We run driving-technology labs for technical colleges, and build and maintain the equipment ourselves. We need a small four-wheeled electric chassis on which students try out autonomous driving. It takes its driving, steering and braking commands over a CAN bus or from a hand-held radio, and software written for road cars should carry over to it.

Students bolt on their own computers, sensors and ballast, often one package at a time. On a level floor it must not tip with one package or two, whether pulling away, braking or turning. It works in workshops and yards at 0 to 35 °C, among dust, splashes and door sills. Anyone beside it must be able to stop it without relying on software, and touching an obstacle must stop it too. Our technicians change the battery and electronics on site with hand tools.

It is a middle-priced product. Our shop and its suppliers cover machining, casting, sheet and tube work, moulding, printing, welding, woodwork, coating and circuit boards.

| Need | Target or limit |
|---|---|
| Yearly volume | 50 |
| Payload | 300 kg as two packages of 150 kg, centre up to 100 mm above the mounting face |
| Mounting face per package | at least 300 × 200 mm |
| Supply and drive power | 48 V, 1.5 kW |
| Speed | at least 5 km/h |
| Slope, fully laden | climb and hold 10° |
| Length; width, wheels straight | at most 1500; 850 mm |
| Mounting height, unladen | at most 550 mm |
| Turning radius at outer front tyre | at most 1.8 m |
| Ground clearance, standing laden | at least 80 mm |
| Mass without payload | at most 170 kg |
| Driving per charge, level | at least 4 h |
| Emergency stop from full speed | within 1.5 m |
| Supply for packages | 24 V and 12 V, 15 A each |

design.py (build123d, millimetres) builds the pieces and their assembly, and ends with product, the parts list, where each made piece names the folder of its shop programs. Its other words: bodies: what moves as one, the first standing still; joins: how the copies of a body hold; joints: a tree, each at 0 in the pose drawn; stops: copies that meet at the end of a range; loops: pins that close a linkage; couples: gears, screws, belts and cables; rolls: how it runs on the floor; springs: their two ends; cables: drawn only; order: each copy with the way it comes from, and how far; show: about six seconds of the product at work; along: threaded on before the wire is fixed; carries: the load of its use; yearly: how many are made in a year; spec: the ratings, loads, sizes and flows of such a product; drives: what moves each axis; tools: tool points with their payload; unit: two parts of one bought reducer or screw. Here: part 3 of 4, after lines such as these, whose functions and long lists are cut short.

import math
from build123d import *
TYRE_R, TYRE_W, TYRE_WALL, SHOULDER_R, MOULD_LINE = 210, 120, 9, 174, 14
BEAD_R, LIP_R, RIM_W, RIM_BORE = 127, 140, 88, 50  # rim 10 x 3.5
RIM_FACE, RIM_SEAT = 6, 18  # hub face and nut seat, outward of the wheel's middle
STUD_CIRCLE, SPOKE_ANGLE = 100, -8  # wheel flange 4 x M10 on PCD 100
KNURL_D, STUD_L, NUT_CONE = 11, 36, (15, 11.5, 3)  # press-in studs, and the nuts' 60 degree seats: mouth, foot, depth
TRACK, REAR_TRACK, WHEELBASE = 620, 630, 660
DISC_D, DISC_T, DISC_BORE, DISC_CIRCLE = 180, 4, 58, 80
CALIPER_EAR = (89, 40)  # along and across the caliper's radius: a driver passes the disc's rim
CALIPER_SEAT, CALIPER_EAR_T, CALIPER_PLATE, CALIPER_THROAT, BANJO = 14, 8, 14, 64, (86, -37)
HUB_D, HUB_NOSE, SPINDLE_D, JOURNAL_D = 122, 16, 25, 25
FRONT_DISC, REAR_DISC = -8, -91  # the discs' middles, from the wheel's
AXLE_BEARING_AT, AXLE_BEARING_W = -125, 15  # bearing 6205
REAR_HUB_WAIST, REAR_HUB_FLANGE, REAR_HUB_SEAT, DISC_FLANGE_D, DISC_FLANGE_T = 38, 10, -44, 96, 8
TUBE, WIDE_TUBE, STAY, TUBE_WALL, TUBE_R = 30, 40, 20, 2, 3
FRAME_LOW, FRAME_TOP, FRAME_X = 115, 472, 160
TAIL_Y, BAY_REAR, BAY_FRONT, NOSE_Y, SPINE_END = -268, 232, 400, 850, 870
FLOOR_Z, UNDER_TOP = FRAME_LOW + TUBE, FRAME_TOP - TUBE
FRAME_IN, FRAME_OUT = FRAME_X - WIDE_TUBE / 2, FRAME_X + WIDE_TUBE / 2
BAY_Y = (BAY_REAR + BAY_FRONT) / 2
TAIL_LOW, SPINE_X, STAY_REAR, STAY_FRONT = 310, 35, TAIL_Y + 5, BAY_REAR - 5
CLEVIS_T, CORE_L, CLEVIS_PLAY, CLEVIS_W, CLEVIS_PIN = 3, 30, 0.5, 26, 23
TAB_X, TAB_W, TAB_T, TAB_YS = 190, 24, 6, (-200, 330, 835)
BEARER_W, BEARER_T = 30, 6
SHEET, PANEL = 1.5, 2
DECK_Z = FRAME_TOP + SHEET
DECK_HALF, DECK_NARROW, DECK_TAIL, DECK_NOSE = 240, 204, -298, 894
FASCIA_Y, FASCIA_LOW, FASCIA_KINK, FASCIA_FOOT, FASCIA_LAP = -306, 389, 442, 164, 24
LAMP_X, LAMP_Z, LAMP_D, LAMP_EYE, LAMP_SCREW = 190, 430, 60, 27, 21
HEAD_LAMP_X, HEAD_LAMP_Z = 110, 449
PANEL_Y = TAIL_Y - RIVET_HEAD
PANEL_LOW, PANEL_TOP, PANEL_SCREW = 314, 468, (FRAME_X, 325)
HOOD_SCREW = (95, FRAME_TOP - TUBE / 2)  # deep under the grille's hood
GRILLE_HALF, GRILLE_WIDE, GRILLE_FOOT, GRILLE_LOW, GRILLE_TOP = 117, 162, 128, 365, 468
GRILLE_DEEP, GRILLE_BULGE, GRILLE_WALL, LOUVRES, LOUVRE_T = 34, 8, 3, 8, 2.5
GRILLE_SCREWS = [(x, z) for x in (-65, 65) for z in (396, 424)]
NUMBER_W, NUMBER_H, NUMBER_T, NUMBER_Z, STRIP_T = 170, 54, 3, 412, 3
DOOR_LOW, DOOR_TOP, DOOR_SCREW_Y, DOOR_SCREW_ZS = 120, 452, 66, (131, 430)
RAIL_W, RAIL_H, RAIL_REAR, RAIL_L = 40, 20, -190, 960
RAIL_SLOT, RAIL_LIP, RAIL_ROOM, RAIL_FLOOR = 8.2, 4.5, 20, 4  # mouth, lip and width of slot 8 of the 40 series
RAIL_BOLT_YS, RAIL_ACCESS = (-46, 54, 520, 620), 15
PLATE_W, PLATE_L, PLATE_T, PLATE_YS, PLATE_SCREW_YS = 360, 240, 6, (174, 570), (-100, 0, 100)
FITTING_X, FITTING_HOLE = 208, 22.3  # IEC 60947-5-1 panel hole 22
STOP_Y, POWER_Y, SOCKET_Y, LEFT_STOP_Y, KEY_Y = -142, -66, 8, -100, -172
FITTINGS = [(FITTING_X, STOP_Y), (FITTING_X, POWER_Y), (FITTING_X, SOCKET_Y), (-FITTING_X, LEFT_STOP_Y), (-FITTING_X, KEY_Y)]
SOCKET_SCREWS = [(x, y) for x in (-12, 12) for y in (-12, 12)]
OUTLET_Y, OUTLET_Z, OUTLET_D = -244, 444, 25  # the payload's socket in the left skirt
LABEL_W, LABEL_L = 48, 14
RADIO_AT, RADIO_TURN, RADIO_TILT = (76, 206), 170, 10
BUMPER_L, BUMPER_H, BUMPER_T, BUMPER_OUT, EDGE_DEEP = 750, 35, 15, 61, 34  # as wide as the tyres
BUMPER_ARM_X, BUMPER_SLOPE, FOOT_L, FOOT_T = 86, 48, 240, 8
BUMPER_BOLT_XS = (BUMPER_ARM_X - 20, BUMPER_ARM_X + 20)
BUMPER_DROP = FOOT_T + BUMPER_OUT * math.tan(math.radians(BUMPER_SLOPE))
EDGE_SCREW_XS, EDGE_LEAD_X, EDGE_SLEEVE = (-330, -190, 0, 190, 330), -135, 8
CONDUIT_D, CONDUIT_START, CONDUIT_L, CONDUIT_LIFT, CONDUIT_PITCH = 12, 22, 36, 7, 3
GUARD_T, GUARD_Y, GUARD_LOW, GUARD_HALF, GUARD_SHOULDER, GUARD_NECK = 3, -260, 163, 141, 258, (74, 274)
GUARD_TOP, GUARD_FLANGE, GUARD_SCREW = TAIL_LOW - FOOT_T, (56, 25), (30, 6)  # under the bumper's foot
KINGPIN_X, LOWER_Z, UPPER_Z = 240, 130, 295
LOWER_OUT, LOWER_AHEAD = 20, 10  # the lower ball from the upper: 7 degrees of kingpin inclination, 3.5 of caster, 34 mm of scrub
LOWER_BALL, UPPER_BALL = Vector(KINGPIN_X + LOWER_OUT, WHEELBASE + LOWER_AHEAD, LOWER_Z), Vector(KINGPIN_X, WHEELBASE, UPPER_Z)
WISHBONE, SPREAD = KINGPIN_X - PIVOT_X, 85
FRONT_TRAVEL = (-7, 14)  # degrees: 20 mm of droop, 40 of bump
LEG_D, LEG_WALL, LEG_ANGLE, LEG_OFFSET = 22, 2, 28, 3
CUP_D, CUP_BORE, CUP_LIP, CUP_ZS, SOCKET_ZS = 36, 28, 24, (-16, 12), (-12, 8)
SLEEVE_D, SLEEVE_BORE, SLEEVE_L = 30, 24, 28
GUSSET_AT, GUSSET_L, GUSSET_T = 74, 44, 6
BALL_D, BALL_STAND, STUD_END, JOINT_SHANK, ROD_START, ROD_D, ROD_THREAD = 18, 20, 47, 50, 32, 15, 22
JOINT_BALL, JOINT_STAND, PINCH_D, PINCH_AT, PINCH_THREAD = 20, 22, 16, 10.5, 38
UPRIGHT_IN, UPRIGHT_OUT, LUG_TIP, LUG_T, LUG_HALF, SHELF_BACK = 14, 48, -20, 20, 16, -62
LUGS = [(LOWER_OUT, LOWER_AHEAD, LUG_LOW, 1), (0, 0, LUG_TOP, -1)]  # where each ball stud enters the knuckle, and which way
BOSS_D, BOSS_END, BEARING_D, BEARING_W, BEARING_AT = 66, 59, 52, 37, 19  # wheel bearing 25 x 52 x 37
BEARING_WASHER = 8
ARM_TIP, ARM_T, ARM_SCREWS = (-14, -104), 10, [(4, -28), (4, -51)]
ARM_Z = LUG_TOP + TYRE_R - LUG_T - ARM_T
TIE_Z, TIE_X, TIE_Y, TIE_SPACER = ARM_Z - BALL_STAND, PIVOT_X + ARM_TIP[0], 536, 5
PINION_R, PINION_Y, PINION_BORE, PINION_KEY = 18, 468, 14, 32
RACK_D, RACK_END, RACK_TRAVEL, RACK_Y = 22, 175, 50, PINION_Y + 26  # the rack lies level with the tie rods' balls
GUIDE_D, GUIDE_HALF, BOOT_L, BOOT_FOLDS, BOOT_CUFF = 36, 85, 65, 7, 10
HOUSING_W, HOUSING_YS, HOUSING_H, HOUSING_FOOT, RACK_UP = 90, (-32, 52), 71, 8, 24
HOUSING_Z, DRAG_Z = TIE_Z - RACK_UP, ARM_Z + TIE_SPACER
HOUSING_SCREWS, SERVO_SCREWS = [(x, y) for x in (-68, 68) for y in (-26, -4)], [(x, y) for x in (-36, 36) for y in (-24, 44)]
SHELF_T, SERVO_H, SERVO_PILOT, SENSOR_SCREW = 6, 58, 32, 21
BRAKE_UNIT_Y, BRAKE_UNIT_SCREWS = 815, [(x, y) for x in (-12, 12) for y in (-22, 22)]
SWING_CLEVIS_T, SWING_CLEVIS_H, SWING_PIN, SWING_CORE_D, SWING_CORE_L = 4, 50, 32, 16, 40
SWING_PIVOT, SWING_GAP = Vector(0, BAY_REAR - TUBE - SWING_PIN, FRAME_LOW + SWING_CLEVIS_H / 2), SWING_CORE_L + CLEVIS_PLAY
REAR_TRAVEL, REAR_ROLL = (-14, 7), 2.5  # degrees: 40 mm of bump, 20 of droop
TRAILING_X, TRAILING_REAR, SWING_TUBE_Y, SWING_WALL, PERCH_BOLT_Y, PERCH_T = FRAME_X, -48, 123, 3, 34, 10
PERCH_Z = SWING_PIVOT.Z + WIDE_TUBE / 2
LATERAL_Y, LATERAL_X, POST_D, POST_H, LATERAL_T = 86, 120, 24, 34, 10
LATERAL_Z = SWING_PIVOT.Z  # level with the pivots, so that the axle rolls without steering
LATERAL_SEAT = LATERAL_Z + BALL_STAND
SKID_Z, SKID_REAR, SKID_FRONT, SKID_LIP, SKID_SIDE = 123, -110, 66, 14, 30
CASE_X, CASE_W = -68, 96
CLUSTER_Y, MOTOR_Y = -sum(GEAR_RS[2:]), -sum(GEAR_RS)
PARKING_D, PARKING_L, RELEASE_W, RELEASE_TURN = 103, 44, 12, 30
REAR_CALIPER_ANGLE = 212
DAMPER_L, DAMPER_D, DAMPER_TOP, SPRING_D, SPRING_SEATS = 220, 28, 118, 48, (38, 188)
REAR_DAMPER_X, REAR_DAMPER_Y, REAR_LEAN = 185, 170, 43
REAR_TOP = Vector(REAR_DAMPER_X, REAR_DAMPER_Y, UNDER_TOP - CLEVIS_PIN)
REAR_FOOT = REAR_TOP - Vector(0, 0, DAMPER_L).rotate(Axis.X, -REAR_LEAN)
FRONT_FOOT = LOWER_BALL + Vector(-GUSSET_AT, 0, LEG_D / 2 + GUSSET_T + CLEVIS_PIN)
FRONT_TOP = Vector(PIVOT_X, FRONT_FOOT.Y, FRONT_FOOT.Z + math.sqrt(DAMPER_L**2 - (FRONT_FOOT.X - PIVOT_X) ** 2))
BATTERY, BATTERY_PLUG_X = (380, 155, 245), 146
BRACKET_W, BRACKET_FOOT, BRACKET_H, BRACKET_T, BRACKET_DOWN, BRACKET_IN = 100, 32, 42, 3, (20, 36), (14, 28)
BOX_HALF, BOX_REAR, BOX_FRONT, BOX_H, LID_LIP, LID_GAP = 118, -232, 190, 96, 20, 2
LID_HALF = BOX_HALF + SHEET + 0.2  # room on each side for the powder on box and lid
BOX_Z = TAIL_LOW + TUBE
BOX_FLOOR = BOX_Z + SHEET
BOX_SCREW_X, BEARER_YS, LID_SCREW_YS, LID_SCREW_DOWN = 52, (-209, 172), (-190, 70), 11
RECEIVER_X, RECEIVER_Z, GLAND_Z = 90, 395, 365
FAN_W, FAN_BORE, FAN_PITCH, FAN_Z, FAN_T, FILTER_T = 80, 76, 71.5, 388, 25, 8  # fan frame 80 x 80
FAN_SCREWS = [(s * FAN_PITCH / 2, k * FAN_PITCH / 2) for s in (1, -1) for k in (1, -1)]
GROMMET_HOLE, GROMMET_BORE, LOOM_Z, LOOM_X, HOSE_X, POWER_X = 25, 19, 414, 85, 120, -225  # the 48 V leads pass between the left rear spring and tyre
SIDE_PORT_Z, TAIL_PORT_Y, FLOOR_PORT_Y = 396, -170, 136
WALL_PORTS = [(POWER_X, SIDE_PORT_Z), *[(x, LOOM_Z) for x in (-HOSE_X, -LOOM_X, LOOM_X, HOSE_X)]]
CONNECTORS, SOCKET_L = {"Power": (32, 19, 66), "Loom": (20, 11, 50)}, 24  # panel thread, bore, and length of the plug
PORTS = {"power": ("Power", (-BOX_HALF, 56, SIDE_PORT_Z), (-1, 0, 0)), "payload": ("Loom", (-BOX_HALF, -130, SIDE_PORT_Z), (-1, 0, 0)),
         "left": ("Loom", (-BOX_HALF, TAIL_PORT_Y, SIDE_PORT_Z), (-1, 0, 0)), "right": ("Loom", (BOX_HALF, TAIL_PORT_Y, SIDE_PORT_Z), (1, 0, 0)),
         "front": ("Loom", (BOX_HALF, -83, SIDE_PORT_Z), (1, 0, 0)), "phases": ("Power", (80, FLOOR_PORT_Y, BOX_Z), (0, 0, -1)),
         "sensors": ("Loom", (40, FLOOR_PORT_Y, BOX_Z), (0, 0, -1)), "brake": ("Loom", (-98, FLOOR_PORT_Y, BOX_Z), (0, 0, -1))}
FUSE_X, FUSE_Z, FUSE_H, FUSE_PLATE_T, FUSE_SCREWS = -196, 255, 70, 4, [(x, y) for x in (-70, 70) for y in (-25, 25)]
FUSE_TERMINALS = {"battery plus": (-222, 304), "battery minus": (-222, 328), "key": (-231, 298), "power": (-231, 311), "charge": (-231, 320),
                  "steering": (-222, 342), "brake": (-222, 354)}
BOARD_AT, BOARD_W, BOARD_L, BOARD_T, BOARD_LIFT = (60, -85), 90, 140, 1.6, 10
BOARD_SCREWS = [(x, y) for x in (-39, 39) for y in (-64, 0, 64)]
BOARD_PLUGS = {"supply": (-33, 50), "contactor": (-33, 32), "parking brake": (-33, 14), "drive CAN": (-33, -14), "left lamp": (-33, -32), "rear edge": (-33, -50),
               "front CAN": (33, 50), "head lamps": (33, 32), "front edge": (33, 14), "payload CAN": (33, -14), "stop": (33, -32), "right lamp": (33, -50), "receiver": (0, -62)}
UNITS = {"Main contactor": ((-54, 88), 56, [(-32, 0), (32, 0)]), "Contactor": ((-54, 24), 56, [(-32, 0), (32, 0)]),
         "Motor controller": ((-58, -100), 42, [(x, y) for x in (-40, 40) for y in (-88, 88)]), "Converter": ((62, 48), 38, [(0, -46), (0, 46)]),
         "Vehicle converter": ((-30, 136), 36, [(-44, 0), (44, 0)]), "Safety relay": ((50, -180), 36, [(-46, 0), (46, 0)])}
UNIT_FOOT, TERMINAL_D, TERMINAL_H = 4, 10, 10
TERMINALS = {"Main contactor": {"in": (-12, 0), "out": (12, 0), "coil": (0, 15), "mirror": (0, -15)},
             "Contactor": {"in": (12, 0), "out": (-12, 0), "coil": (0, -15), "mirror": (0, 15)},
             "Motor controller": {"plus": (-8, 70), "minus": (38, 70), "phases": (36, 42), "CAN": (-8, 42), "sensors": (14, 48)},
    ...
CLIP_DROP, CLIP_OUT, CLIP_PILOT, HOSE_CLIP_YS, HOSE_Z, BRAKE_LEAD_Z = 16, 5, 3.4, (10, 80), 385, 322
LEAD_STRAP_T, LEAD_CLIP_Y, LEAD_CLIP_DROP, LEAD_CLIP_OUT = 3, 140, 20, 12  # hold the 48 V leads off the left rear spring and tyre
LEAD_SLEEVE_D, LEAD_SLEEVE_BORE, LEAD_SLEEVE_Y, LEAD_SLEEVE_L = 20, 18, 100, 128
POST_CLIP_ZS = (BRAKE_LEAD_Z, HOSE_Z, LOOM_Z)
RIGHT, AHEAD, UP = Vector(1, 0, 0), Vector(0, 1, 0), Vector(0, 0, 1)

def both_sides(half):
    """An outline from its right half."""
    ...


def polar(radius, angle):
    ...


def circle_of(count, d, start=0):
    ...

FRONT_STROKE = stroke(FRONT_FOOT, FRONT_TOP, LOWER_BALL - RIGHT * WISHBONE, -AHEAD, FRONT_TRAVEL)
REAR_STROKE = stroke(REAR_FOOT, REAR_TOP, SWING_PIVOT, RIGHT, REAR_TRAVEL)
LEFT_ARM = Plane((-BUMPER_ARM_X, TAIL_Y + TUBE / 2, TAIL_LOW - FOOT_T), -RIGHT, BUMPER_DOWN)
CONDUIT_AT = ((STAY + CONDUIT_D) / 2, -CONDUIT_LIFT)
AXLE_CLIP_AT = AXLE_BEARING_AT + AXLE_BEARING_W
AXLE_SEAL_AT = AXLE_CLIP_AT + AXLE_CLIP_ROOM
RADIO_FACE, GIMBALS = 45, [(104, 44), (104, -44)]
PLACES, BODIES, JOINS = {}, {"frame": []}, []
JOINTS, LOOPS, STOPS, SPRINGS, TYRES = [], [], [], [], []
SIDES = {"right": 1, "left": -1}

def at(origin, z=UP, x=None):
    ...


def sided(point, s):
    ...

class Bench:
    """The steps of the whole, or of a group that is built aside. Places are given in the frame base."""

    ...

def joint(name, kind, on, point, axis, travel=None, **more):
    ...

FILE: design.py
def weld_frame():
    b, h = Bench("frame"), TUBE / 2
    low, top, rear, front, tail = FRAME_LOW + h, FRAME_TOP - h, BAY_REAR - h, BAY_FRONT + h, TAIL_Y + h
    across = lambda y, z: at((-FRAME_IN, y, z), RIGHT)
    sills = [b.fit("Sill", at((FRAME_X, rear - h, low), AHEAD))]
    floor_tubes = b.fit("Cross tube", [across(y, low) for y in (rear, front)], -RIGHT, weld=sills)
    sills.append(b.fit("Sill", at((-FRAME_X, rear - h, low), AHEAD), -RIGHT, weld=floor_tubes))
    spines = b.fit("Spine", [at((s * (SPINE_X + LOWER_OUT / 2), front + h, low), AHEAD) for s in (1, -1)], AHEAD, weld=floor_tubes[1:])
    nose_tube = b.fit("Bumper cross tube", across(SPINE_END + h, low), AHEAD, weld=spines)
    b.fasten("Thread bush", both_sides([(x, SPINE_END + h, FRAME_LOW) for x in BUMPER_BOLT_XS]), UP, 40, weld=[nose_tube])
    b.fit("Brake shelf", Pos(0, BRAKE_UNIT_Y, FLOOR_Z), UP, weld=spines)
    bay_posts, front_posts, rails, tail_posts = {}, {}, [], []
    for s, sill, spine in zip((1, -1), sills, spines):
        bay_posts[s] = b.fit("Bay post", [Pos(s * FRAME_X, y, FLOOR_Z) for y in (rear, front)], UP, weld=[sill])
        front_posts[s] = b.fit("Front post", [at((s * SPINE_X, WHEELBASE + k * SPREAD, FLOOR_Z), UP, RIGHT * s) for k in (-1, 1)], UP, weld=[spine])
        tie = b.fit("Damper tie", at((s * SPINE_X, WHEELBASE - SPREAD + h, FRONT_TOP.Z), AHEAD), RIGHT * s, weld=front_posts[s])
        pivots = [ball + Vector(-WISHBONE, k * SPREAD) for ball in (LOWER_BALL, UPPER_BALL) for k in (-1, 1)]
        for pivot, carrier in zip([*pivots, FRONT_TOP], (spine, spine, *front_posts[s], tie)):  # a fixture places the clevises, which are drilled in line after welding
            b.fit("Clevis", at(sided(pivot - RIGHT * CLEVIS_PIN, s), RIGHT * s, UP), RIGHT * s, weld=[carrier])
        b.fit("Swing clevis", at(SWING_PIVOT + Vector(s * TRAILING_X, SWING_PIN), -AHEAD, UP), -AHEAD, weld=[sill, bay_posts[s][0]])
    rear_posts, fore_posts = zip(*bay_posts.values())
    lateral_tube = b.fit("Cross tube", across(rear, LATERAL_SEAT + POST_H + h), -AHEAD, weld=rear_posts)
    lateral_arm = b.fit("Lateral arm", at((LATERAL_X, LATERAL_Y, LATERAL_SEAT + POST_H + h), AHEAD), -AHEAD, weld=[lateral_tube])
    b.fit("Lateral post", at((LATERAL_X, LATERAL_Y, LATERAL_SEAT + POST_H + TUBE), -UP), -UP, weld=[lateral_arm])
    steering_tube = b.fit("Cross tube", across(front, HOUSING_Z - SHELF_T - h), AHEAD, weld=fore_posts)
    b.fit("Steering shelf", Pos(0, PINION_Y, HOUSING_Z - SHELF_T), UP, weld=[steering_tube])
    for s in (1, -1):
        rails.append(b.fit("Top rail", at((s * FRAME_X, TAIL_Y, top), AHEAD), UP, weld=bay_posts[s]))
        b.fasten("Thread bush", [(s * FRAME_X, y, UNDER_TOP) for y in RAIL_BOLT_YS], UP, 40, weld=rails[-1:])
        tail_posts.append(b.fit("Tail post", Pos(s * FRAME_X, tail, TAIL_LOW), -UP, weld=rails[-1:]))
        outrigger = b.fit("Outrigger", at((s * FRAME_OUT, REAR_DAMPER_Y, top), RIGHT * s), RIGHT * s, weld=rails[-1:])
        b.fit("Clevis", at((s * REAR_DAMPER_X, REAR_DAMPER_Y, UNDER_TOP), -UP, AHEAD), -UP, weld=[rails[-1], outrigger])
        b.fit("Deck tab", [at((s * TAB_X, y, FRAME_TOP - TAB_T), UP, RIGHT * s) for y in TAB_YS], RIGHT * s, weld=rails[-1:])
    b.fit("Lead strap", at((-FRAME_OUT - TUBE, LEAD_CLIP_Y, SIDE_PORT_Z + LEAD_CLIP_DROP), -RIGHT, -AHEAD), -RIGHT, weld=[outrigger])  # the left one
    b.fit("Tail cross tube", across(tail, top), UP, weld=rails)
    b.fit("Cross tube", [across(y, top) for y in (rear, front, NOSE_Y - h)], UP, weld=rails)
    for k, posts in zip((-1, 1), zip(*front_posts.values())):
        b.fit("Cross tube", across(WHEELBASE + k * SPREAD, top), UP, weld=[*rails, *posts])
    tail_tube = b.fit("Bumper cross tube", across(tail, TAIL_LOW + h), -AHEAD, weld=tail_posts)
    b.fasten("Thread bush", both_sides([(x, tail, TAIL_LOW) for x in BUMPER_BOLT_XS]), UP, 40, weld=[tail_tube])
    stays = [b.fit("Side stay", at((s * (FRAME_IN - STAY / 2), STAY_REAR, BOX_Z + STAY / 2), AHEAD, RIGHT * s), UP, weld=[post, bay_posts[s][0], tail_tube]) for s, post in zip((1, -1), tail_posts)]
    b.fit("Box bearer", [Pos(0, y, BOX_Z - BEARER_T) for y in BEARER_YS], -UP, 20, weld=stays)
    b.fit("Bay floor", Pos(0, BAY_Y, FLOOR_Z), [UP * 40, RIGHT * 500], weld=sills)
    walls = [b.fit("Bay wall", at((0, BAY_REAR + SHEET, 0), -AHEAD), RIGHT, 500, weld=rear_posts),
             b.fit("Bay wall", at((0, BAY_FRONT - SHEET, 0), AHEAD, -RIGHT), RIGHT, 500, weld=fore_posts)]
    b.fit("Fuse plate", at((FUSE_X, BAY_Y, FUSE_Z), RIGHT), -RIGHT, 60, weld=walls)
    return b


def set_nuts(b):
    """Rivet nuts, clinch nuts and grommets go into the coated frame."""
    for n, s in enumerate((1, -1), 1):
        for (x, z), tube in ((PANEL_SCREW, f"Tail post-{n}"), (HOOD_SCREW, "Tail cross tube-1")):
            b.fasten("Rivet nut M6", [(s * x, TAIL_Y, z)], -AHEAD, crimp=[tube])
        b.fasten("Clinch nut M6", [(s * (BATTERY[0] / 2 + BRACKET_DOWN[0]), BAY_Y + k * BRACKET_DOWN[1], FLOOR_Z) for k in (1, -1)], -UP, press=["Bay floor-1"])
        for wall, k in enumerate((-1, 1), 1):
            for z, sheet in zip(DOOR_SCREW_ZS, ("Bay floor-1", f"Bay wall-{wall}")):
                b.fasten("Clinch nut M5", [(s * (DECK_HALF - SHEET), BAY_Y + k * DOOR_SCREW_Y, z)], -RIGHT * s, 10, press=[sheet])
    for wall, y in enumerate((BAY_REAR, BAY_FRONT), 1):
        way = AHEAD * math.copysign(1, BAY_Y - y)
        b.fasten("Grommet", [(x * way.Y, y, z) for x, z in WALL_PORTS], way, snap=[f"Bay wall-{wall}"])


def build_wishbone(name, s, lower, upright):
    """Built about its ball, with x outward."""
    b = Bench(name, name, at(sided(LOWER_BALL if lower else UPPER_BALL, s), UP, RIGHT * s))
    stud = UP if lower else -UP
    cup, legs, sleeves = b.fit("Joint cup", at((0, 0, 0), stud)), [], {}
    for k in (1, -1):
        along, aside = Vector(*polar(1, 180 - k * LEG_ANGLE)), Vector(*polar(1, k * (90 - LEG_ANGLE)))
        legs.append(b.fit("Wishbone leg", at(aside * LEG_OFFSET, along.cross(aside), along), along, weld=[cup]))
        sleeves[k] = b.fit("Pivot sleeve", at((-WISHBONE, k * SPREAD, 0), AHEAD), -RIGHT, weld=legs[-1:])
    if lower:
        gusset = b.fit("Gusset", at((0, 0, LEG_D / 2), UP, AHEAD), UP, weld=legs)
        b.fit("Clevis", Pos(-GUSSET_AT, 0, LEG_D / 2 + GUSSET_T), UP, weld=[gusset])
    for k, sleeve in sleeves.items():
        place = at((-WISHBONE, k * SPREAD, 0), AHEAD)
        bush, _ = b.unit([("Pivot bush", place * Pos(Z=-SLEEVE_L / 2)), ("Pivot bush core", place * Pos(Z=-CORE_L / 2), "frame")], AHEAD * k)
        JOINS.append([bush, sleeve, "press"])
    socket, pinched = b.unit([("Ball joint", at((0, 0, 0), stud)), ("Ball joint stud", at((0, 0, 0), stud), f"{name.split()[0]} knuckle")], -stud, 70)
    JOINS.extend([[socket, cup, "press"], [pinched, upright, "clamp"]])
    b.fasten("Joint circlip", [stud * SOCKET_ZS[0]], -stud, snap=[cup])
    return b


def wheel_frame(s, y):
    return at((s * (TRACK if y else REAR_TRACK) / 2, y, TYRE_R), RIGHT * s, AHEAD.rotate(Axis.X, SPOKE_ANGLE))


def build_hub(wheel, piece, base, back, disc):
    b = Bench(f"{wheel} hub", wheel, base)
    hub = b.fit(piece, Pos())
    for x, y in circle_of(4, STUD_CIRCLE, 45):
        b.fit("Wheel stud", at((x, y, back), -UP), [UP * -(STUD_L + 2), Vector(x, y)], press=[hub])
    b.fit("Brake disc", Pos(Z=disc), -UP, 80)
    b.fasten("Button screw M6x12", [(x, y, disc - DISC_T / 2) for x, y in circle_of(4, DISC_CIRCLE)], -UP)
    return b


def fit_caliper(b, body, centre, s, radial):
    place = at(centre, RIGHT * s, radial)
    b.fit("Caliper", place, radial, 50, body)
    b.fasten("Cap screw M8x22", [(place * Pos(CALIPER_EAR[0], k * CALIPER_EAR[1], CALIPER_EAR_T - CALIPER_SEAT)).position for k in (1, -1)], RIGHT * s, 60, body)


def fit_damper(b, end, side, foot, top, arm, pin, path):
    """Hangs it by its upper eye."""
    name, axis = f"{side} {end.lower()} damper", (top - foot).normalized()
    place = at(foot, axis, pin.cross(axis))
    parts = [(f"{end} damper body", place, name), (f"{end} damper rod", place, f"{name} rod"), (f"{end} spring", place, name)]
    if end == "Rear":
        parts += [("Rear damper ball", at(foot, pin), arm), ("Rear damper ball", at(top, pin), "frame")]
        joint(name, "ball", arm, foot, axis, {"tilt": [-20, 20], "lean": [-20, 20], "turn": [-2, 2]})
        LOOPS.append({"between": [f"{name} rod", "frame"], "at": top, "type": "ball"})
    else:
        joint(name, "hinge", arm, foot, pin, [-20, 20])
        LOOPS.append({"between": [f"{name} rod", "frame"], "at": top, "axis": pin})
    body, rod, spring, *_ = b.unit(parts, path)
    joint(f"{name} rod", "slide", name, foot, axis, REAR_STROKE if end == "Rear" else FRONT_STROKE)
    SPRINGS.append({"copy": spring, "from": [name, foot + axis * SPRING_SEATS[0]], "to": [f"{name} rod", foot + axis * SPRING_SEATS[1]]})
    b.pin(top, pin, "frame", [AHEAD * -150, pin * 200] if end == "Rear" else [UP * 150])
    return [body, rod]


def build_link(name, rod, ends):
    """A rod with a ball joint at each end. ends: the ball's centre, the way its stud points, the stud's body."""
    b, along = Bench(name, name), (ends[1][0] - ends[0][0]).normalized()
    b.fit(rod, at(ends[0][0] + along * ROD_START, along, UP))
    for (ball, stud, body), inward, (head, nut) in zip(ends, (along, -along), (("Rod joint", "Thin nut M10"), ("Left-hand rod joint", "Left-hand nut M10"))):
        end = Bench(f"{name} end on {body}", name)
        end.unit([(head, at(ball, stud, inward)), (f"{head} stud", at(ball, stud, inward), body)])
        end.fit(nut, at(ball + inward * ROD_START, -inward, UP), inward)
        b.take(end, -inward)
    joint(name, "ball", ends[0][2], ends[0][0], along, {"tilt": [-20, 20], "lean": [-20, 20], "turn": [-10, 10]})
    LOOPS.append({"between": [name, ends[1][2]], "at": ends[1][0], "type": "ball"})
    return b


def fit_front_corner(main, side, s):
    knuckle, wheel, lower, upper = (f"{side} {n}" for n in ("knuckle", "front wheel", "lower wishbone", "upper wishbone"))
    out, centre = RIGHT * s, Vector(s * KINGPIN_X, WHEELBASE, TYRE_R)
    balls = {lower: sided(LOWER_BALL, s), upper: sided(UPPER_BALL, s)}
    on_knuckle = lambda x, y, z: centre + Vector(s * x, y, z)
    b = Bench(f"{side} corner", knuckle)
    upright = b.fit(f"{side.title()} knuckle", Pos(centre))
    place = at(centre + out * BEARING_AT, out)
    outer, _ = b.unit([("Wheel bearing outer", place), ("Wheel bearing inner", place, wheel)], -out, 80)
    JOINS.append([outer, upright, "press"])
    b.fit("Bearing circlip", at(centre + out * BEARING_AT, -out), -out, 50, snap=[upright])
    b.take(build_hub(wheel, "Front hub", wheel_frame(s, WHEELBASE), FRONT_DISC + DISC_T / 2, FRONT_DISC), out, 80)
    b.fasten("Bearing washer", [centre + out * BEARING_AT], -out, 50, wheel)
    b.fasten("Lock nut M16", [centre + out * (BEARING_AT - BEARING_WASHER)], -out, 50, wheel)
    fit_caliper(b, knuckle, (s * (TRACK / 2 + FRONT_DISC), WHEELBASE, TYRE_R), s, AHEAD)
    b.fit("Steering arm", at(on_knuckle(0, 0, ARM_Z - TYRE_R + ARM_T * (s < 0)), UP * s, out), -AHEAD, 60)
    b.fasten("Cap screw M8x30", [on_knuckle(x, y, ARM_Z - TYRE_R) for x, y in ARM_SCREWS], -UP, 32)
    for name, (x, y, z, way) in zip(balls, LUGS):
        b.take(build_wishbone(name, s, name == lower, upright), UP * -way)
        b.fasten("Cap screw M8x35", [on_knuckle(x - PINCH_AT, y + LUG_HALF, z + way * LUG_T / 2)], AHEAD, 40)
    foot = sided(FRONT_FOOT, s)
    pair = fit_damper(main, "Front", side, foot, sided(FRONT_TOP, s), lower, AHEAD, [out * 200])
    main.take(b, out, 200)
    for name, ball in balls.items():
        joint(name, "hinge", "frame", ball - out * WISHBONE, -AHEAD * s, FRONT_TRAVEL)
        for k in (1, -1):
            main.pin(ball - out * WISHBONE + AHEAD * (k * SPREAD), AHEAD * k)
    joint(knuckle, "ball", lower, balls[lower], (balls[lower] - balls[upper]).normalized() * s, {"tilt": [-15, 15], "lean": [-15, 15], "turn": [-28, 36]})
    LOOPS.append({"between": [knuckle, upper], "at": balls[upper], "type": "ball"})
    joint(wheel, "hinge", knuckle, (s * TRACK / 2, WHEELBASE, TYRE_R), -RIGHT)
    main.pin(foot, AHEAD, lower, [Vector(s * 200, -160, 0)])
    STOPS.extend({"joint": lower, "at": angle, "between": pair} for angle in FRONT_TRAVEL)


def fit_rack(main):
    b, middle = Bench("steering gear"), Vector(0, RACK_Y, TIE_Z)
    housing, rack, _, *boots = b.unit([("Rack housing", Pos(0, PINION_Y, HOUSING_Z)), ("Rack", Pos(middle), "steering"), ("Pinion", at((0, PINION_Y, HOUSING_Z), UP, AHEAD), "pinion"),
                                       *[("Rack boot", at(middle + RIGHT * (s * GUIDE_HALF), RIGHT * s)) for s in (1, -1)]])
    b.fit("Drag bar", Pos(0, RACK_Y, DRAG_Z), AHEAD, 50, "steering")
    b.fasten("Hexagon bolt M10x30", both_sides([(RACK_END, RACK_Y, DRAG_Z + ARM_T)]), UP, 32, "steering")
    main.take(b, [UP * 5, RIGHT * 400])
    main.fasten("Cap screw M6x16", [(x, PINION_Y + y, HOUSING_Z + HOUSING_FOOT) for x, y in HOUSING_SCREWS], UP)
    joint("steering", "slide", "frame", middle, RIGHT, [-RACK_TRAVEL, RACK_TRAVEL])
    joint("pinion", "hinge", "frame", (0, PINION_Y, TIE_Z), UP)
    for s, boot in zip((1, -1), boots):
        STOPS.append({"joint": "steering", "at": s * RACK_TRAVEL, "between": [rack, housing]})
        # the bellows stretch from the housing to the rack's end, with next to no force
        SPRINGS.append({"copy": boot, "from": ["frame", middle + RIGHT * (s * GUIDE_HALF)], "to": ["steering", middle + RIGHT * (s * (GUIDE_HALF + BOOT_L))]})


def fit_steering(main):
    b, top = Bench("steering drive", "pinion", Pos(0, PINION_Y, HOUSING_Z + HOUSING_H)), HOUSING_Z + HOUSING_H
    _, shaft = b.unit([("Steering servo", Pos(), "frame"), ("Steering servo shaft", at((0, 0, 0), UP, AHEAD))])
    b.fit("Pinion key", at((0, PINION_BORE / 2 - 3, -7 - PINION_KEY / 2), AHEAD, UP), AHEAD, 10)
    b.fit("Sensor magnet", Pos(Z=SERVO_H - 4), UP, glue=[shaft])
    b.fit("Angle sensor", at((0, 0, SERVO_H), UP, AHEAD), UP, body="frame")
    b.fasten("Cap screw M4x10", [(0, s * SENSOR_SCREW, SERVO_H + 4) for s in (1, -1)], UP, body="frame")
    main.take(b, UP, 260)
    main.fasten("Cap screw M6x16", [(x, PINION_Y + y, top + 6) for x, y in SERVO_SCREWS], UP, 80)
    for side, s in SIDES.items():
        ends = [(Vector(s * TIE_X, TIE_Y, TIE_Z), UP, "steering"), (Vector(s * (KINGPIN_X + ARM_TIP[0]), WHEELBASE + ARM_TIP[1], TIE_Z), UP, f"{side} knuckle")]
        link = build_link(f"{side} tie rod", "Tie rod", ends)
        link.fasten("Joint spacer", [ends[0][0] + UP * BALL_STAND], UP, 30, "steering")
        main.take(link, [UP * -40, Vector(s * 320, -20, 0)])
        for (ball, _, body), spacer in zip(ends, (TIE_SPACER, 0)):
            main.fasten("Lock nut M10", [ball + UP * (BALL_STAND + spacer + ARM_T)], UP, body=body)

def build_swing_frame():
    """Gives the group, and its two bushes with their cores."""
    b, z = Bench("swing frame", "rear axle"), SWING_PIVOT.Z
    tube = b.fit("Swing tube", at((0, SWING_TUBE_Y, z), RIGHT, UP))
    arms = [b.fit("Trailing arm", at((s * TRAILING_X, 0, z), AHEAD), RIGHT * s, weld=[tube]) for s in (1, -1)]
    b.fit("Lateral bracket", Pos(-LATERAL_X, LATERAL_Y, LATERAL_SEAT), UP, weld=[tube])
    b.fit("Skid plate", Pos(Z=SKID_Z), -UP, 50, weld=arms)
    places, eyes, bushes = [at(SWING_PIVOT + RIGHT * (s * TRAILING_X), RIGHT * s) for s in (1, -1)], [], []
    for place, arm in zip(places, arms):
        b.fit("Crush sleeve", [Pos(place.position.X, k * PERCH_BOLT_Y, z - WIDE_TUBE / 2) for k in (1, -1)], UP, 45, weld=[arm])
        eyes.append(b.fit("Swing eye", place, AHEAD, weld=[arm]))
    for place, eye in zip(places, eyes):
        bushes.append(b.unit([("Swing bush", place), ("Swing bush core", place * Pos(Z=-SWING_CORE_L / 2), "frame")], Plane(place).z_dir))
        JOINS.append([bushes[-1][0], eye, "press"])
    return b, bushes


def fit_rear_axle(main):
    joint("rear axle", "ball", "frame", SWING_PIVOT, RIGHT, {"turn": REAR_TRAVEL, "lean": [-REAR_ROLL, REAR_ROLL], "tilt": [-2, 2]}, holds_by="load")
    b = Bench("rear axle", "rear axle")
    on_case = lambda y, x=0: Vector(CASE_X + x, y, TYRE_R)
    b.unit([("Axle case", Pos(Z=TYRE_R)), ("Differential", Pos(on_case(0)), "differential"), ("Gear cluster", Pos(on_case(CLUSTER_Y)), "gear cluster"),
            ("Input shaft", Pos(on_case(MOTOR_Y)), "motor rotor"),
            *[(f"{side.title()} half shaft", wheel_frame(s, 0), f"{side} rear wheel") for side, s in SIDES.items()],
            *[(piece, wheel_frame(s, 0) * Pos(Z=z)) for piece, z in (("Axle bearing", AXLE_BEARING_AT), ("Axle circlip", AXLE_CLIP_AT), ("Axle seal", AXLE_SEAL_AT)) for s in (1, -1)],
            *[("Axle spacer", wheel_frame(s, 0) * Pos(Z=AXLE_CLIP_AT), f"{side} rear wheel") for side, s in SIDES.items()]])
    for name, y in (("differential", 0), ("gear cluster", CLUSTER_Y), ("motor rotor", MOTOR_Y)):
        joint(name, "hinge", "rear axle", on_case(y), -RIGHT)
    swing_frame, bushes = build_swing_frame()
    b.take(swing_frame, -UP, 120)
    bolts = [Vector(s * TRAILING_X, k * PERCH_BOLT_Y, PERCH_Z) for s in (1, -1) for k in (1, -1)]
    b.fasten("Hexagon bolt M10x65", [p - UP * WIDE_TUBE for p in bolts], -UP, 70)
    for p in bolts:
        b.fit("Lock nut M10", Pos(p + UP * PERCH_T), [UP * 18, AHEAD * math.copysign(250, p.Y)])
    lever = at(on_case(MOTOR_Y, -CASE_W / 2 - PARKING_L), -RIGHT, -AHEAD.rotate(Axis.X, RELEASE_TURN / 2))
    for s, fixed, turning, screw, grip in ((1, "Motor stator", "Motor rotor", "Cap screw M6x120", 114), (-1, "Parking brake", "Parking brake rotor", "Cap screw M6x50", PARKING_L)):
        place = at(on_case(MOTOR_Y, s * CASE_W / 2), RIGHT * s)
        b.unit([(fixed, place), (turning, place, "motor rotor"), *[("Release lever", lever, "release lever")] * (s < 0)], RIGHT * s, 30)
        b.fasten(screw, [(place * Pos(u, v, grip)).position for u, v in circle_of(4, 90, 45)], RIGHT * s, grip + 8)
    release = ["Parking brake-1", "Release lever-1"]
    joint("release lever", "hinge", "rear axle", lever.position, -RIGHT, [0, RELEASE_TURN], holds_by=release)
    STOPS.extend({"joint": "release lever", "at": angle, "between": release} for angle in (0, RELEASE_TURN))
    main.take(b, -UP, 220)
    for out, bush in zip((RIGHT, -RIGHT), bushes):
        main.pin(SWING_PIVOT + out * TRAILING_X, out, aside=[UP * -200], width=SWING_GAP + 2 * SWING_CLEVIS_T, length=65)
        STOPS.append({"joint": "rear axle.lean", "at": out.X * REAR_ROLL, "between": bush})
    ends = [(Vector(LATERAL_X, LATERAL_Y, LATERAL_Z), UP, "frame"), (Vector(-LATERAL_X, LATERAL_Y, LATERAL_Z), UP, "rear axle")]
    main.take(build_link("lateral rod", "Lateral rod", ends), -UP, 120)
    main.fasten("Lock nut M10", [(-LATERAL_X, LATERAL_Y, LATERAL_SEAT + LATERAL_T)], UP, body="rear axle")
    for side, s in SIDES.items():
        pair = fit_damper(main, "Rear", side, sided(REAR_FOOT, s), sided(REAR_TOP, s), "rear axle", RIGHT * s, [AHEAD * -130, RIGHT * s * 200])
        main.pin(sided(REAR_FOOT, s), RIGHT * s, "rear axle", [UP * 25, AHEAD * -450])
        wheel, base, out = f"{side} rear wheel", wheel_frame(s, 0), RIGHT * s
        main.take(build_hub(wheel, "Rear hub", base, RIM_FACE - REAR_HUB_FLANGE, REAR_DISC), out, 140)
        main.fasten("Washer M16", [base.position + out * HUB_NOSE], out, 30, wheel)
        main.fasten("Lock nut M16", [base.position + out * (HUB_NOSE + 3)], out, 30, wheel)
        fit_caliper(main, "rear axle", base.position + out * REAR_DISC, s, AHEAD.rotate(Axis.X, REAR_CALIPER_ANGLE))
        joint(wheel, "hinge", "rear axle", base.position, -RIGHT)
    STOPS.extend({"joint": "rear axle.turn", "at": angle, "between": pair} for angle in REAR_TRAVEL)


def fit_electrical_box(main):
    """With the tail panel off, its plugs undone and four screws out, it draws out rearward."""
    b = Bench("electrical box")
    box = b.fit("Electrical box", Pos(Z=BOX_Z))
    board_screws = [(BOARD_AT[0] + u, BOARD_AT[1] + v) for u, v in BOARD_SCREWS]
    b.fit("Standoff", [Pos(x, y, BOX_Z) for x, y in board_screws], -UP, press=[box])
    b.fasten("Clinch nut M6", both_sides([(BOX_SCREW_X, y, BOX_FLOOR) for y in BEARER_YS]), UP, press=[box])
    b.fasten("Cable gland", [(RECEIVER_X, BOX_REAR, GLAND_Z)], -AHEAD)
    b.fasten("Panel nut M12", [(RECEIVER_X, BOX_REAR + SHEET, GLAND_Z)], AHEAD)
    # The fan draws air through the grille and blows it along the fins, and out at the front
    for vent, y, out, deep, screw in (("Filter fan", BOX_REAR, -AHEAD, FAN_T + FILTER_T, "Cap screw M4x35"), ("Outlet filter", BOX_FRONT, AHEAD, FILTER_T, "Cap screw M4x10")):
        seats = [Vector(x, y, FAN_Z + z) for x, z in FAN_SCREWS]
        b.fasten("Clinch nut M4", [seat - out * SHEET for seat in seats], -out, press=[box])
        b.fit(vent, at((0, y, FAN_Z), out, UP.cross(out)), out)
        b.fasten(screw, [seat + out * (deep - 4) for seat in seats], out, 40)
    lid_screws = lambda x: [(x, y, BOX_Z + BOX_H - LID_SCREW_DOWN) for y in LID_SCREW_YS]
    for s in (1, -1):
        b.fasten("Clinch nut M4", lid_screws(s * (BOX_HALF - SHEET)), -RIGHT * s, press=[box])
    for name, ((x, y), _, screws) in UNITS.items():
        b.fasten("Clinch nut M4", [(x + u, y + v, BOX_Z) for u, v in screws], -UP, press=[box])
        b.fit(name, Pos(x, y, BOX_FLOOR), UP, 100)
        b.fasten("Button screw M4x8", [(x + u, y + v, BOX_FLOOR + UNIT_FOOT) for u, v in screws], UP)
    b.fit("Control board", Pos(*BOARD_AT, BOX_Z + BOARD_LIFT), UP, 100)
    b.fasten("Cap screw M3x8", [(x, y, BOX_Z + BOARD_LIFT + BOARD_T) for x, y in board_screws], UP)
    ports = [(kind, Vector(seat), Vector(out)) for kind, seat, out in PORTS.values()]
    for kind, seat, out in ports:
        b.fasten(f"{kind} socket", [seat], out, 30)
        b.fasten(f"Panel nut M{CONNECTORS[kind][0]}", [seat - out * SHEET], -out, 30)
    b.fit("Receiver", at((RECEIVER_X, BOX_REAR, RECEIVER_Z), -AHEAD), -AHEAD, glue=[box])
    lid = Bench("box lid")
    lid.fit("Lid gasket", Pos(Z=BOX_Z + BOX_H), -UP, glue=[lid.fit("Box lid", Pos(Z=BOX_Z + BOX_H))])
    b.take(lid, UP, 70)
    for s in (1, -1):
        b.fasten("Button screw M4x8", lid_screws(s * LID_HALF), RIGHT * s, 10)
    main.take(b, [UP * 3, AHEAD * -540])
    main.fasten("Button screw M6x12", both_sides([(BOX_SCREW_X, y, BOX_Z - BEARER_T) for y in BEARER_YS]), -UP, 240)
    for kind, seat, out in ports:
        main.fit(f"{kind} plug", at(seat, out), [out * 25, AHEAD * 40, RIGHT * 500] if out.Z else out, 150)


def fit_clips(b):
    for s in (1, -1):
        seats = [*[Vector(s * FRAME_IN, y, BOX_Z + STAY / 2) for y in HOSE_CLIP_YS],
                 *[Vector(s * (SPINE_X + TUBE / 2), WHEELBASE + k * SPREAD, z + CLIP_DROP) for k in (1, -1) for z in POST_CLIP_ZS]]
        b.fit("Hose clip", [at(seat, RIGHT * s, AHEAD * s) for seat in seats], RIGHT * s, 8)
        b.fasten("Tapping screw 4.2x13", [seat + RIGHT * s for seat in seats], RIGHT * s, 15)
    seat = Vector(-FRAME_OUT - TUBE - LEAD_STRAP_T, LEAD_CLIP_Y, SIDE_PORT_Z + LEAD_CLIP_DROP)
    b.fasten("Clinch nut M4", [seat + RIGHT * LEAD_STRAP_T], RIGHT, 10, press=["Lead strap-1"])
    clip = b.fit("Lead clip", at(seat, -RIGHT, -AHEAD), -RIGHT, 8)
    b.fasten("Button screw M4x8", [seat - RIGHT], -RIGHT, 15)
    b.fit("Lead sleeve", at((POWER_X, LEAD_SLEEVE_Y, SIDE_PORT_Z), AHEAD), -AHEAD, 140, clamp=[clip])


def fit_battery(b):
    floor = FLOOR_Z + SHEET
    b.fit("Battery", Pos(0, BAY_Y, floor), RIGHT, 480)
    b.fit("Fuse block", at((FUSE_X, BAY_Y, FUSE_Z), -RIGHT, -AHEAD), -RIGHT, 60)
    b.fasten("Button screw M4x8", [(FUSE_X - UNIT_FOOT, BAY_Y + y, FUSE_Z + z) for y, z in FUSE_SCREWS], -RIGHT, 50)
    for s in (1, -1):
        end, out = Vector(s * BATTERY[0] / 2, BAY_Y, floor), RIGHT * s
        b.fit("Battery bracket", at(end, UP, out), out, 60)
        b.fasten("Button screw M6x10", [end + out * BRACKET_T + Vector(0, k * BRACKET_IN[0], BRACKET_IN[1]) for k in (1, -1)], out)
        b.fasten("Button screw M6x10", [end + out * BRACKET_DOWN[0] + Vector(0, k * BRACKET_DOWN[1], BRACKET_T) for k in (1, -1)], UP)


def fit_bumper(main, name, base):
    b, (run, drop) = Bench(name, base=base), polar(1, BUMPER_SLOPE)
    foot = b.fit("Bumper foot", Pos(Z=-FOOT_T))
    arms = b.fit("Bumper arm", [at((s * BUMPER_ARM_X, 0, -FOOT_T), (0, -run, -drop), (0, -drop, run)) for s in (1, -1)], -UP, weld=[foot])
    middle = Vector(0, -BUMPER_OUT - BUMPER_T / 2, -BUMPER_DROP)
    bar = b.fit("Bumper bar", at(middle, RIGHT, -UP), -AHEAD, weld=arms)
    for out in (RIGHT, -RIGHT):
        b.fit("Tube plug", at(middle + out * (BUMPER_L / 2), out, UP), out, 20, press=[bar])  # its ribs are drawn as squeezed
    b.fit("Contact edge", at((0, -BUMPER_OUT - BUMPER_T, -BUMPER_DROP), RIGHT, -UP), -AHEAD)
    b.fasten("Button screw M5x8", [(x, TUBE_WALL - BUMPER_OUT - BUMPER_T, -BUMPER_DROP) for x in EDGE_SCREW_XS], AHEAD, 25)
    main.take(b, b.way(-AHEAD), 100)
    main.fasten("Cap screw M8x22", [(base * Pos(s * x, 0, -FOOT_T)).position for x in BUMPER_BOLT_XS for s in (1, -1)], b.way(-UP), 25)


def fit_guard(b):
    b.fit("Motor guard", at((0, GUARD_Y, 0), -AHEAD), -UP, 160)
    b.fasten("Button screw M6x10", both_sides([(GUARD_SCREW[0], TAIL_Y + TUBE / 2 + GUARD_SCREW[1], GUARD_TOP - GUARD_T)]), -UP)
    conduit = b.fit("Conduit", LEFT_ARM.location * Pos(*CONDUIT_AT, CONDUIT_START), -RIGHT, 160)
    b.fit("Cable tie", LEFT_ARM.location * Pos(Z=CONDUIT_START + CONDUIT_L - 5), tie=["Bumper arm-2", conduit])
    b.steps[-1]["in_place"] = "tied"


def fit_tail(main):
    b = Bench("tail panel", base=at((0, PANEL_Y, 0), -AHEAD))
    b.fit("Tail panel", Pos())
    grille = b.fit("Grille", Pos(Z=PANEL), UP)
    b.fasten("Tapping screw 4.2x13", [(x, z, 0) for x, z in GRILLE_SCREWS], -UP)
    b.fit("Number plate", Pos(0, NUMBER_Z, PANEL + GRILLE_DEEP + GRILLE_BULGE + 1), UP, glue=[grille])
    b.fit("Gloss strip", at((0, GRILLE_TOP, PANEL + GRILLE_DEEP / 2 + 1), AHEAD), AHEAD, glue=[grille])
    main.take(b, -AHEAD, 120)
    seats, hidden = (both_sides([(x, PANEL_Y - PANEL, z)]) for x, z in (PANEL_SCREW, HOOD_SCREW))
    main.fasten("Button screw M6x16", hidden, -AHEAD, 60)
    main.fasten("Washer M6", seats, -AHEAD)
    main.fasten("Cap screw M6x20", [(x, y - 1.6, z) for x, y, z in seats], -AHEAD, 25)


def fit_deck(main):
    b, tail, nose = Bench("deck"), at((0, FASCIA_Y + SHEET, 0), -AHEAD), at((0, DECK_NOSE, 0), AHEAD, -RIGHT)
    deck = b.fit("Deck", Pos(Z=FRAME_TOP))
    for piece, place in (("Right fascia", tail), ("Left fascia", tail), ("Nose fascia", nose)):
        b.fit(piece, place, Plane(place).z_dir, weld=[deck])
    for s in (1, -1):
        lamp = tail * Pos(s * LAMP_X, LAMP_Z, SHEET)
        b.unit([("Tail lamp", lamp), ("Tail lens", lamp)], -AHEAD)
        b.fasten("Tapping screw 2.9x9.5", [(s * LAMP_X + k * LAMP_SCREW, FASCIA_Y - 3, LAMP_Z) for k in (1, -1)], -AHEAD)
        b.fasten("Head lamp", [(s * HEAD_LAMP_X, DECK_NOSE + SHEET, HEAD_LAMP_Z)], AHEAD, 30)
        b.fasten("Thin nut M12", [(s * HEAD_LAMP_X, DECK_NOSE, HEAD_LAMP_Z)], -AHEAD, 30)
    stop, power, charge, left_stop, key = (Pos(x, y, DECK_Z) for x, y in FITTINGS)
    buttons = {"stop button": stop, "left stop button": left_stop}
    for name, place in buttons.items():
        b.unit([("Stop switch", place), ("Stop button", place, name)], UP)
    b.fit("Power button", power, UP)
    b.fit("Key switch", key * Rot(Z=-45), UP)
    inlet = b.fit("Deck socket", charge, UP)
    b.fasten("Tapping screw 2.9x9.5", [(FITTING_X + x, SOCKET_Y + y, DECK_Z + 3) for x, y in SOCKET_SCREWS], UP)
    b.fit("Socket cap", charge, UP, press=[inlet])
    outlet = b.fasten("Payload socket", [(-DECK_HALF, OUTLET_Y, OUTLET_Z)], -RIGHT, 40)
    b.fasten("Payload cap", [(-DECK_HALF, OUTLET_Y, OUTLET_Z)], -RIGHT, press=outlet)
    b.fasten("Panel nut M25", [(SHEET - DECK_HALF, OUTLET_Y, OUTLET_Z)], RIGHT, 40)
    b.fasten("Panel nut M22", [place.position - UP * SHEET for place in (stop, power, left_stop, key)], -UP, 40)
    b.fit("Label plate", [Pos(x, y - 18 - LABEL_L / 2, DECK_Z) for x, y in FITTINGS[:4]], UP, glue=[deck])
    for n, (name, place) in enumerate(buttons.items(), 1):
        joint(name, "slide", "frame", place.position, -UP, [0, 4], holds_by=[f"Stop switch-{n}", f"Stop button-{n}"])
    main.take(b, UP, 120)
    main.fasten("Black screw M6x8", both_sides([(TAB_X, y, DECK_Z) for y in TAB_YS]), UP)
    for x in (FRAME_X, -FRAME_X):
        rail = main.fit("Deck rail", at((x, RAIL_REAR, DECK_Z), AHEAD, -RIGHT), UP)
        main.fasten("Button screw M8x20", [(x, y, DECK_Z + RAIL_FLOOR) for y in RAIL_BOLT_YS], UP, 40)
        for y in (middle + k for middle in PLATE_YS for k in PLATE_SCREW_YS):
            seat = Vector(x, y, DECK_Z + RAIL_H - RAIL_LIP)
            main.fit("Hammer nut", Pos(seat), UP, 15)
            main.steps[-1]["turn"] = {"at": seat, "axis": UP, "angle": 90}
        main.fit("Rail cap", Pos(x, RAIL_REAR, DECK_Z), -AHEAD, 20, glue=[rail])
        main.fit("Rail cap", Pos(x, RAIL_REAR + RAIL_L, DECK_Z) * Rot(Z=180), AHEAD, 20, glue=[rail])
    top = DECK_Z + RAIL_H + PLATE_T
    main.fit("Payload plate", [Pos(0, y, top - PLATE_T) for y in PLATE_YS], UP)
    main.fasten("Countersunk screw M6x16", both_sides([(FRAME_X, y + k, top) for y in PLATE_YS for k in PLATE_SCREW_YS]), UP)
    for s in (1, -1):
        main.fit("Door", at((s * DECK_HALF, BAY_Y, 0), RIGHT * s, AHEAD * s), RIGHT * s)
        main.fasten("Button screw M5x8", [(s * (DECK_HALF + PANEL), BAY_Y + k * DOOR_SCREW_Y, z) for k in (1, -1) for z in DOOR_SCREW_ZS], RIGHT * s)


def fit_wheel(b, wheel, base):
    out = Plane(base).z_dir
    valve = base * at((*polar(BEAD_R - 3, 40), 30), (*polar(-1, 40), 0), UP)
    rim, tyre, _ = b.unit([("Rim", base, wheel), ("Tyre", base * Rot(X=180 * (out.X < 0)), wheel), ("Valve", valve, wheel)], out, 130)
    b.fasten("Wheel nut", [(base * Pos(x, y, RIM_SEAT)).position for x, y in circle_of(4, STUD_CIRCLE, 45)], out, 30, wheel)
    b.fit("Hub cap", base, out, 30, wheel, press=[rim])
    TYRES.append([wheel, tyre])


def lay_transmitter(b):
    base = Pos(*RADIO_AT, DECK_Z + RAIL_H + PLATE_T) * Rot(Z=RADIO_TURN) * Rot(Y=-RADIO_TILT)
    radio, *_ = b.unit([("Transmitter", base), ("Transmitter screen", base * Pos(32, 0, RADIO_FACE - 4)),
                        *[("Transmitter stick", base * Pos(x - 8, y, RADIO_FACE - 9)) for x, y in GIMBALS],
                        *[("Transmitter toggle", base * Pos(x, y, RADIO_FACE)) for x, y in ((137, 52), (137, -52), (76, 0))],
                        *[("Transmitter toggle", base * at((160, y, 23), RIGHT)) for y in (44, -44)]], UP)
    JOINS.append([radio, "Payload plate-1", "rests"])


def build():
    line = Bench()
    line.take(weld_frame())
    set_nuts(line)
    fit_clips(line)
    fit_rack(line)
    for side, s in SIDES.items():
        fit_front_corner(line, side, s)
    fit_steering(line)
    line.fit("Brake unit", Pos(0, BRAKE_UNIT_Y, FLOOR_Z + SHELF_T), AHEAD, 140)
    line.fasten("Button screw M6x16", [(u, BRAKE_UNIT_Y + v, FLOOR_Z) for u, v in BRAKE_UNIT_SCREWS], -UP, 50)
    fit_rear_axle(line)
    fit_battery(line)
    fit_bumper(line, "rear bumper", Pos(0, TAIL_Y + TUBE / 2, TAIL_LOW))
    fit_bumper(line, "front bumper", at((0, SPINE_END + TUBE / 2, FLOOR_Z), -UP))
    fit_guard(line)
    fit_deck(line)
    fit_electrical_box(line)
    fit_tail(line)
    for end, y in (("rear", 0), ("front", WHEELBASE)):
        for side, s in SIDES.items():
            fit_wheel(line, f"{side} {end} wheel", wheel_frame(s, y))
    lay_transmitter(line)
    return line.steps


ORDER = build()



def cable(d, finish, *corners):
    """Straight runs between corners, which are rounded. A corner is a point on the frame, or (body, point)."""
    corners = [(c[0], Vector(c[1])) if len(tuple(c)) == 2 else ("frame", Vector(c)) for c in corners]
    runs = [b[1] - a[1] for a, b in zip(corners, corners[1:])]
    ways = [run.normalized() for run in runs]
    turns = [0, *(math.tan(math.radians(a.get_angle(b)) / 2) for a, b in zip(ways, ways[1:])), 0]
    through = [[*corners[0], ways[0]]]
    for k, (body, corner) in enumerate(corners[1:-1], 1):
        radius = min(5 * d, 40, *((runs[n].length - 1) / (turns[n] + turns[n + 1]) for n in (k - 1, k)))
        through += [[body, corner - ways[k - 1] * radius * turns[k], ways[k - 1]], [body, corner + ways[k] * radius * turns[k], ways[k]]]
    return {"d": d, "finish": f"{finish} rubber", "through": [*through, [*corners[-1], ways[-1]]]}


def terminal(unit, name, level):
    """From a terminal on top of a unit in the box, up to the level at which its lead runs."""
    ((x, y), top, _), (u, v) = UNITS[unit], TERMINALS[unit][name]
    return [(x + u, y + v, BOX_FLOOR + top), (x + u, y + v, level)]


def plug(name, level):
    x, y = (a + b for a, b in zip(BOARD_AT, BOARD_PLUGS[name]))
    return [(x, y, BOX_Z + BOARD_LIFT + BOARD_T), (x, y, level)]


def lug(unit, name, way, back, down=TERMINAL_H / 2):
    """Level into a ring lug on a terminal's side, from a corner that lies back along way."""
    top = Vector(terminal(unit, name, 0)[0]) - UP * down
    return [top + way * back, top + way * (TERMINAL_D / 2)]


def fuse(name, level):
    return [(*FUSE_TERMINALS[name], z) for z in (FUSE_Z + FUSE_H / 2, level)]


def port(name, inside, outside, offset=(0, 0, 0)):
    """The corners before and after one of the box's connectors."""
    _, seat, out = PORTS[name]
    return [Vector(seat) + offset + Vector(out) * far for far in (-inside, outside)]


def beside(offset, *corners):
    """The corners of one lead of a bundle, which starts at offset from the bundle's middle."""
    corners = [Vector(c) for c in corners]
    ways, lead = [(b - a).normalized() for a, b in zip(corners, corners[1:])], [corners[0] + offset]
    for corner, a, b in zip(corners[1:], ways, [*ways[1:], ways[-1]]):
        lead.append(lead[-1] + a * ((corner - lead[-1]).dot(a + b) / a.dot(a + b)))
    return lead
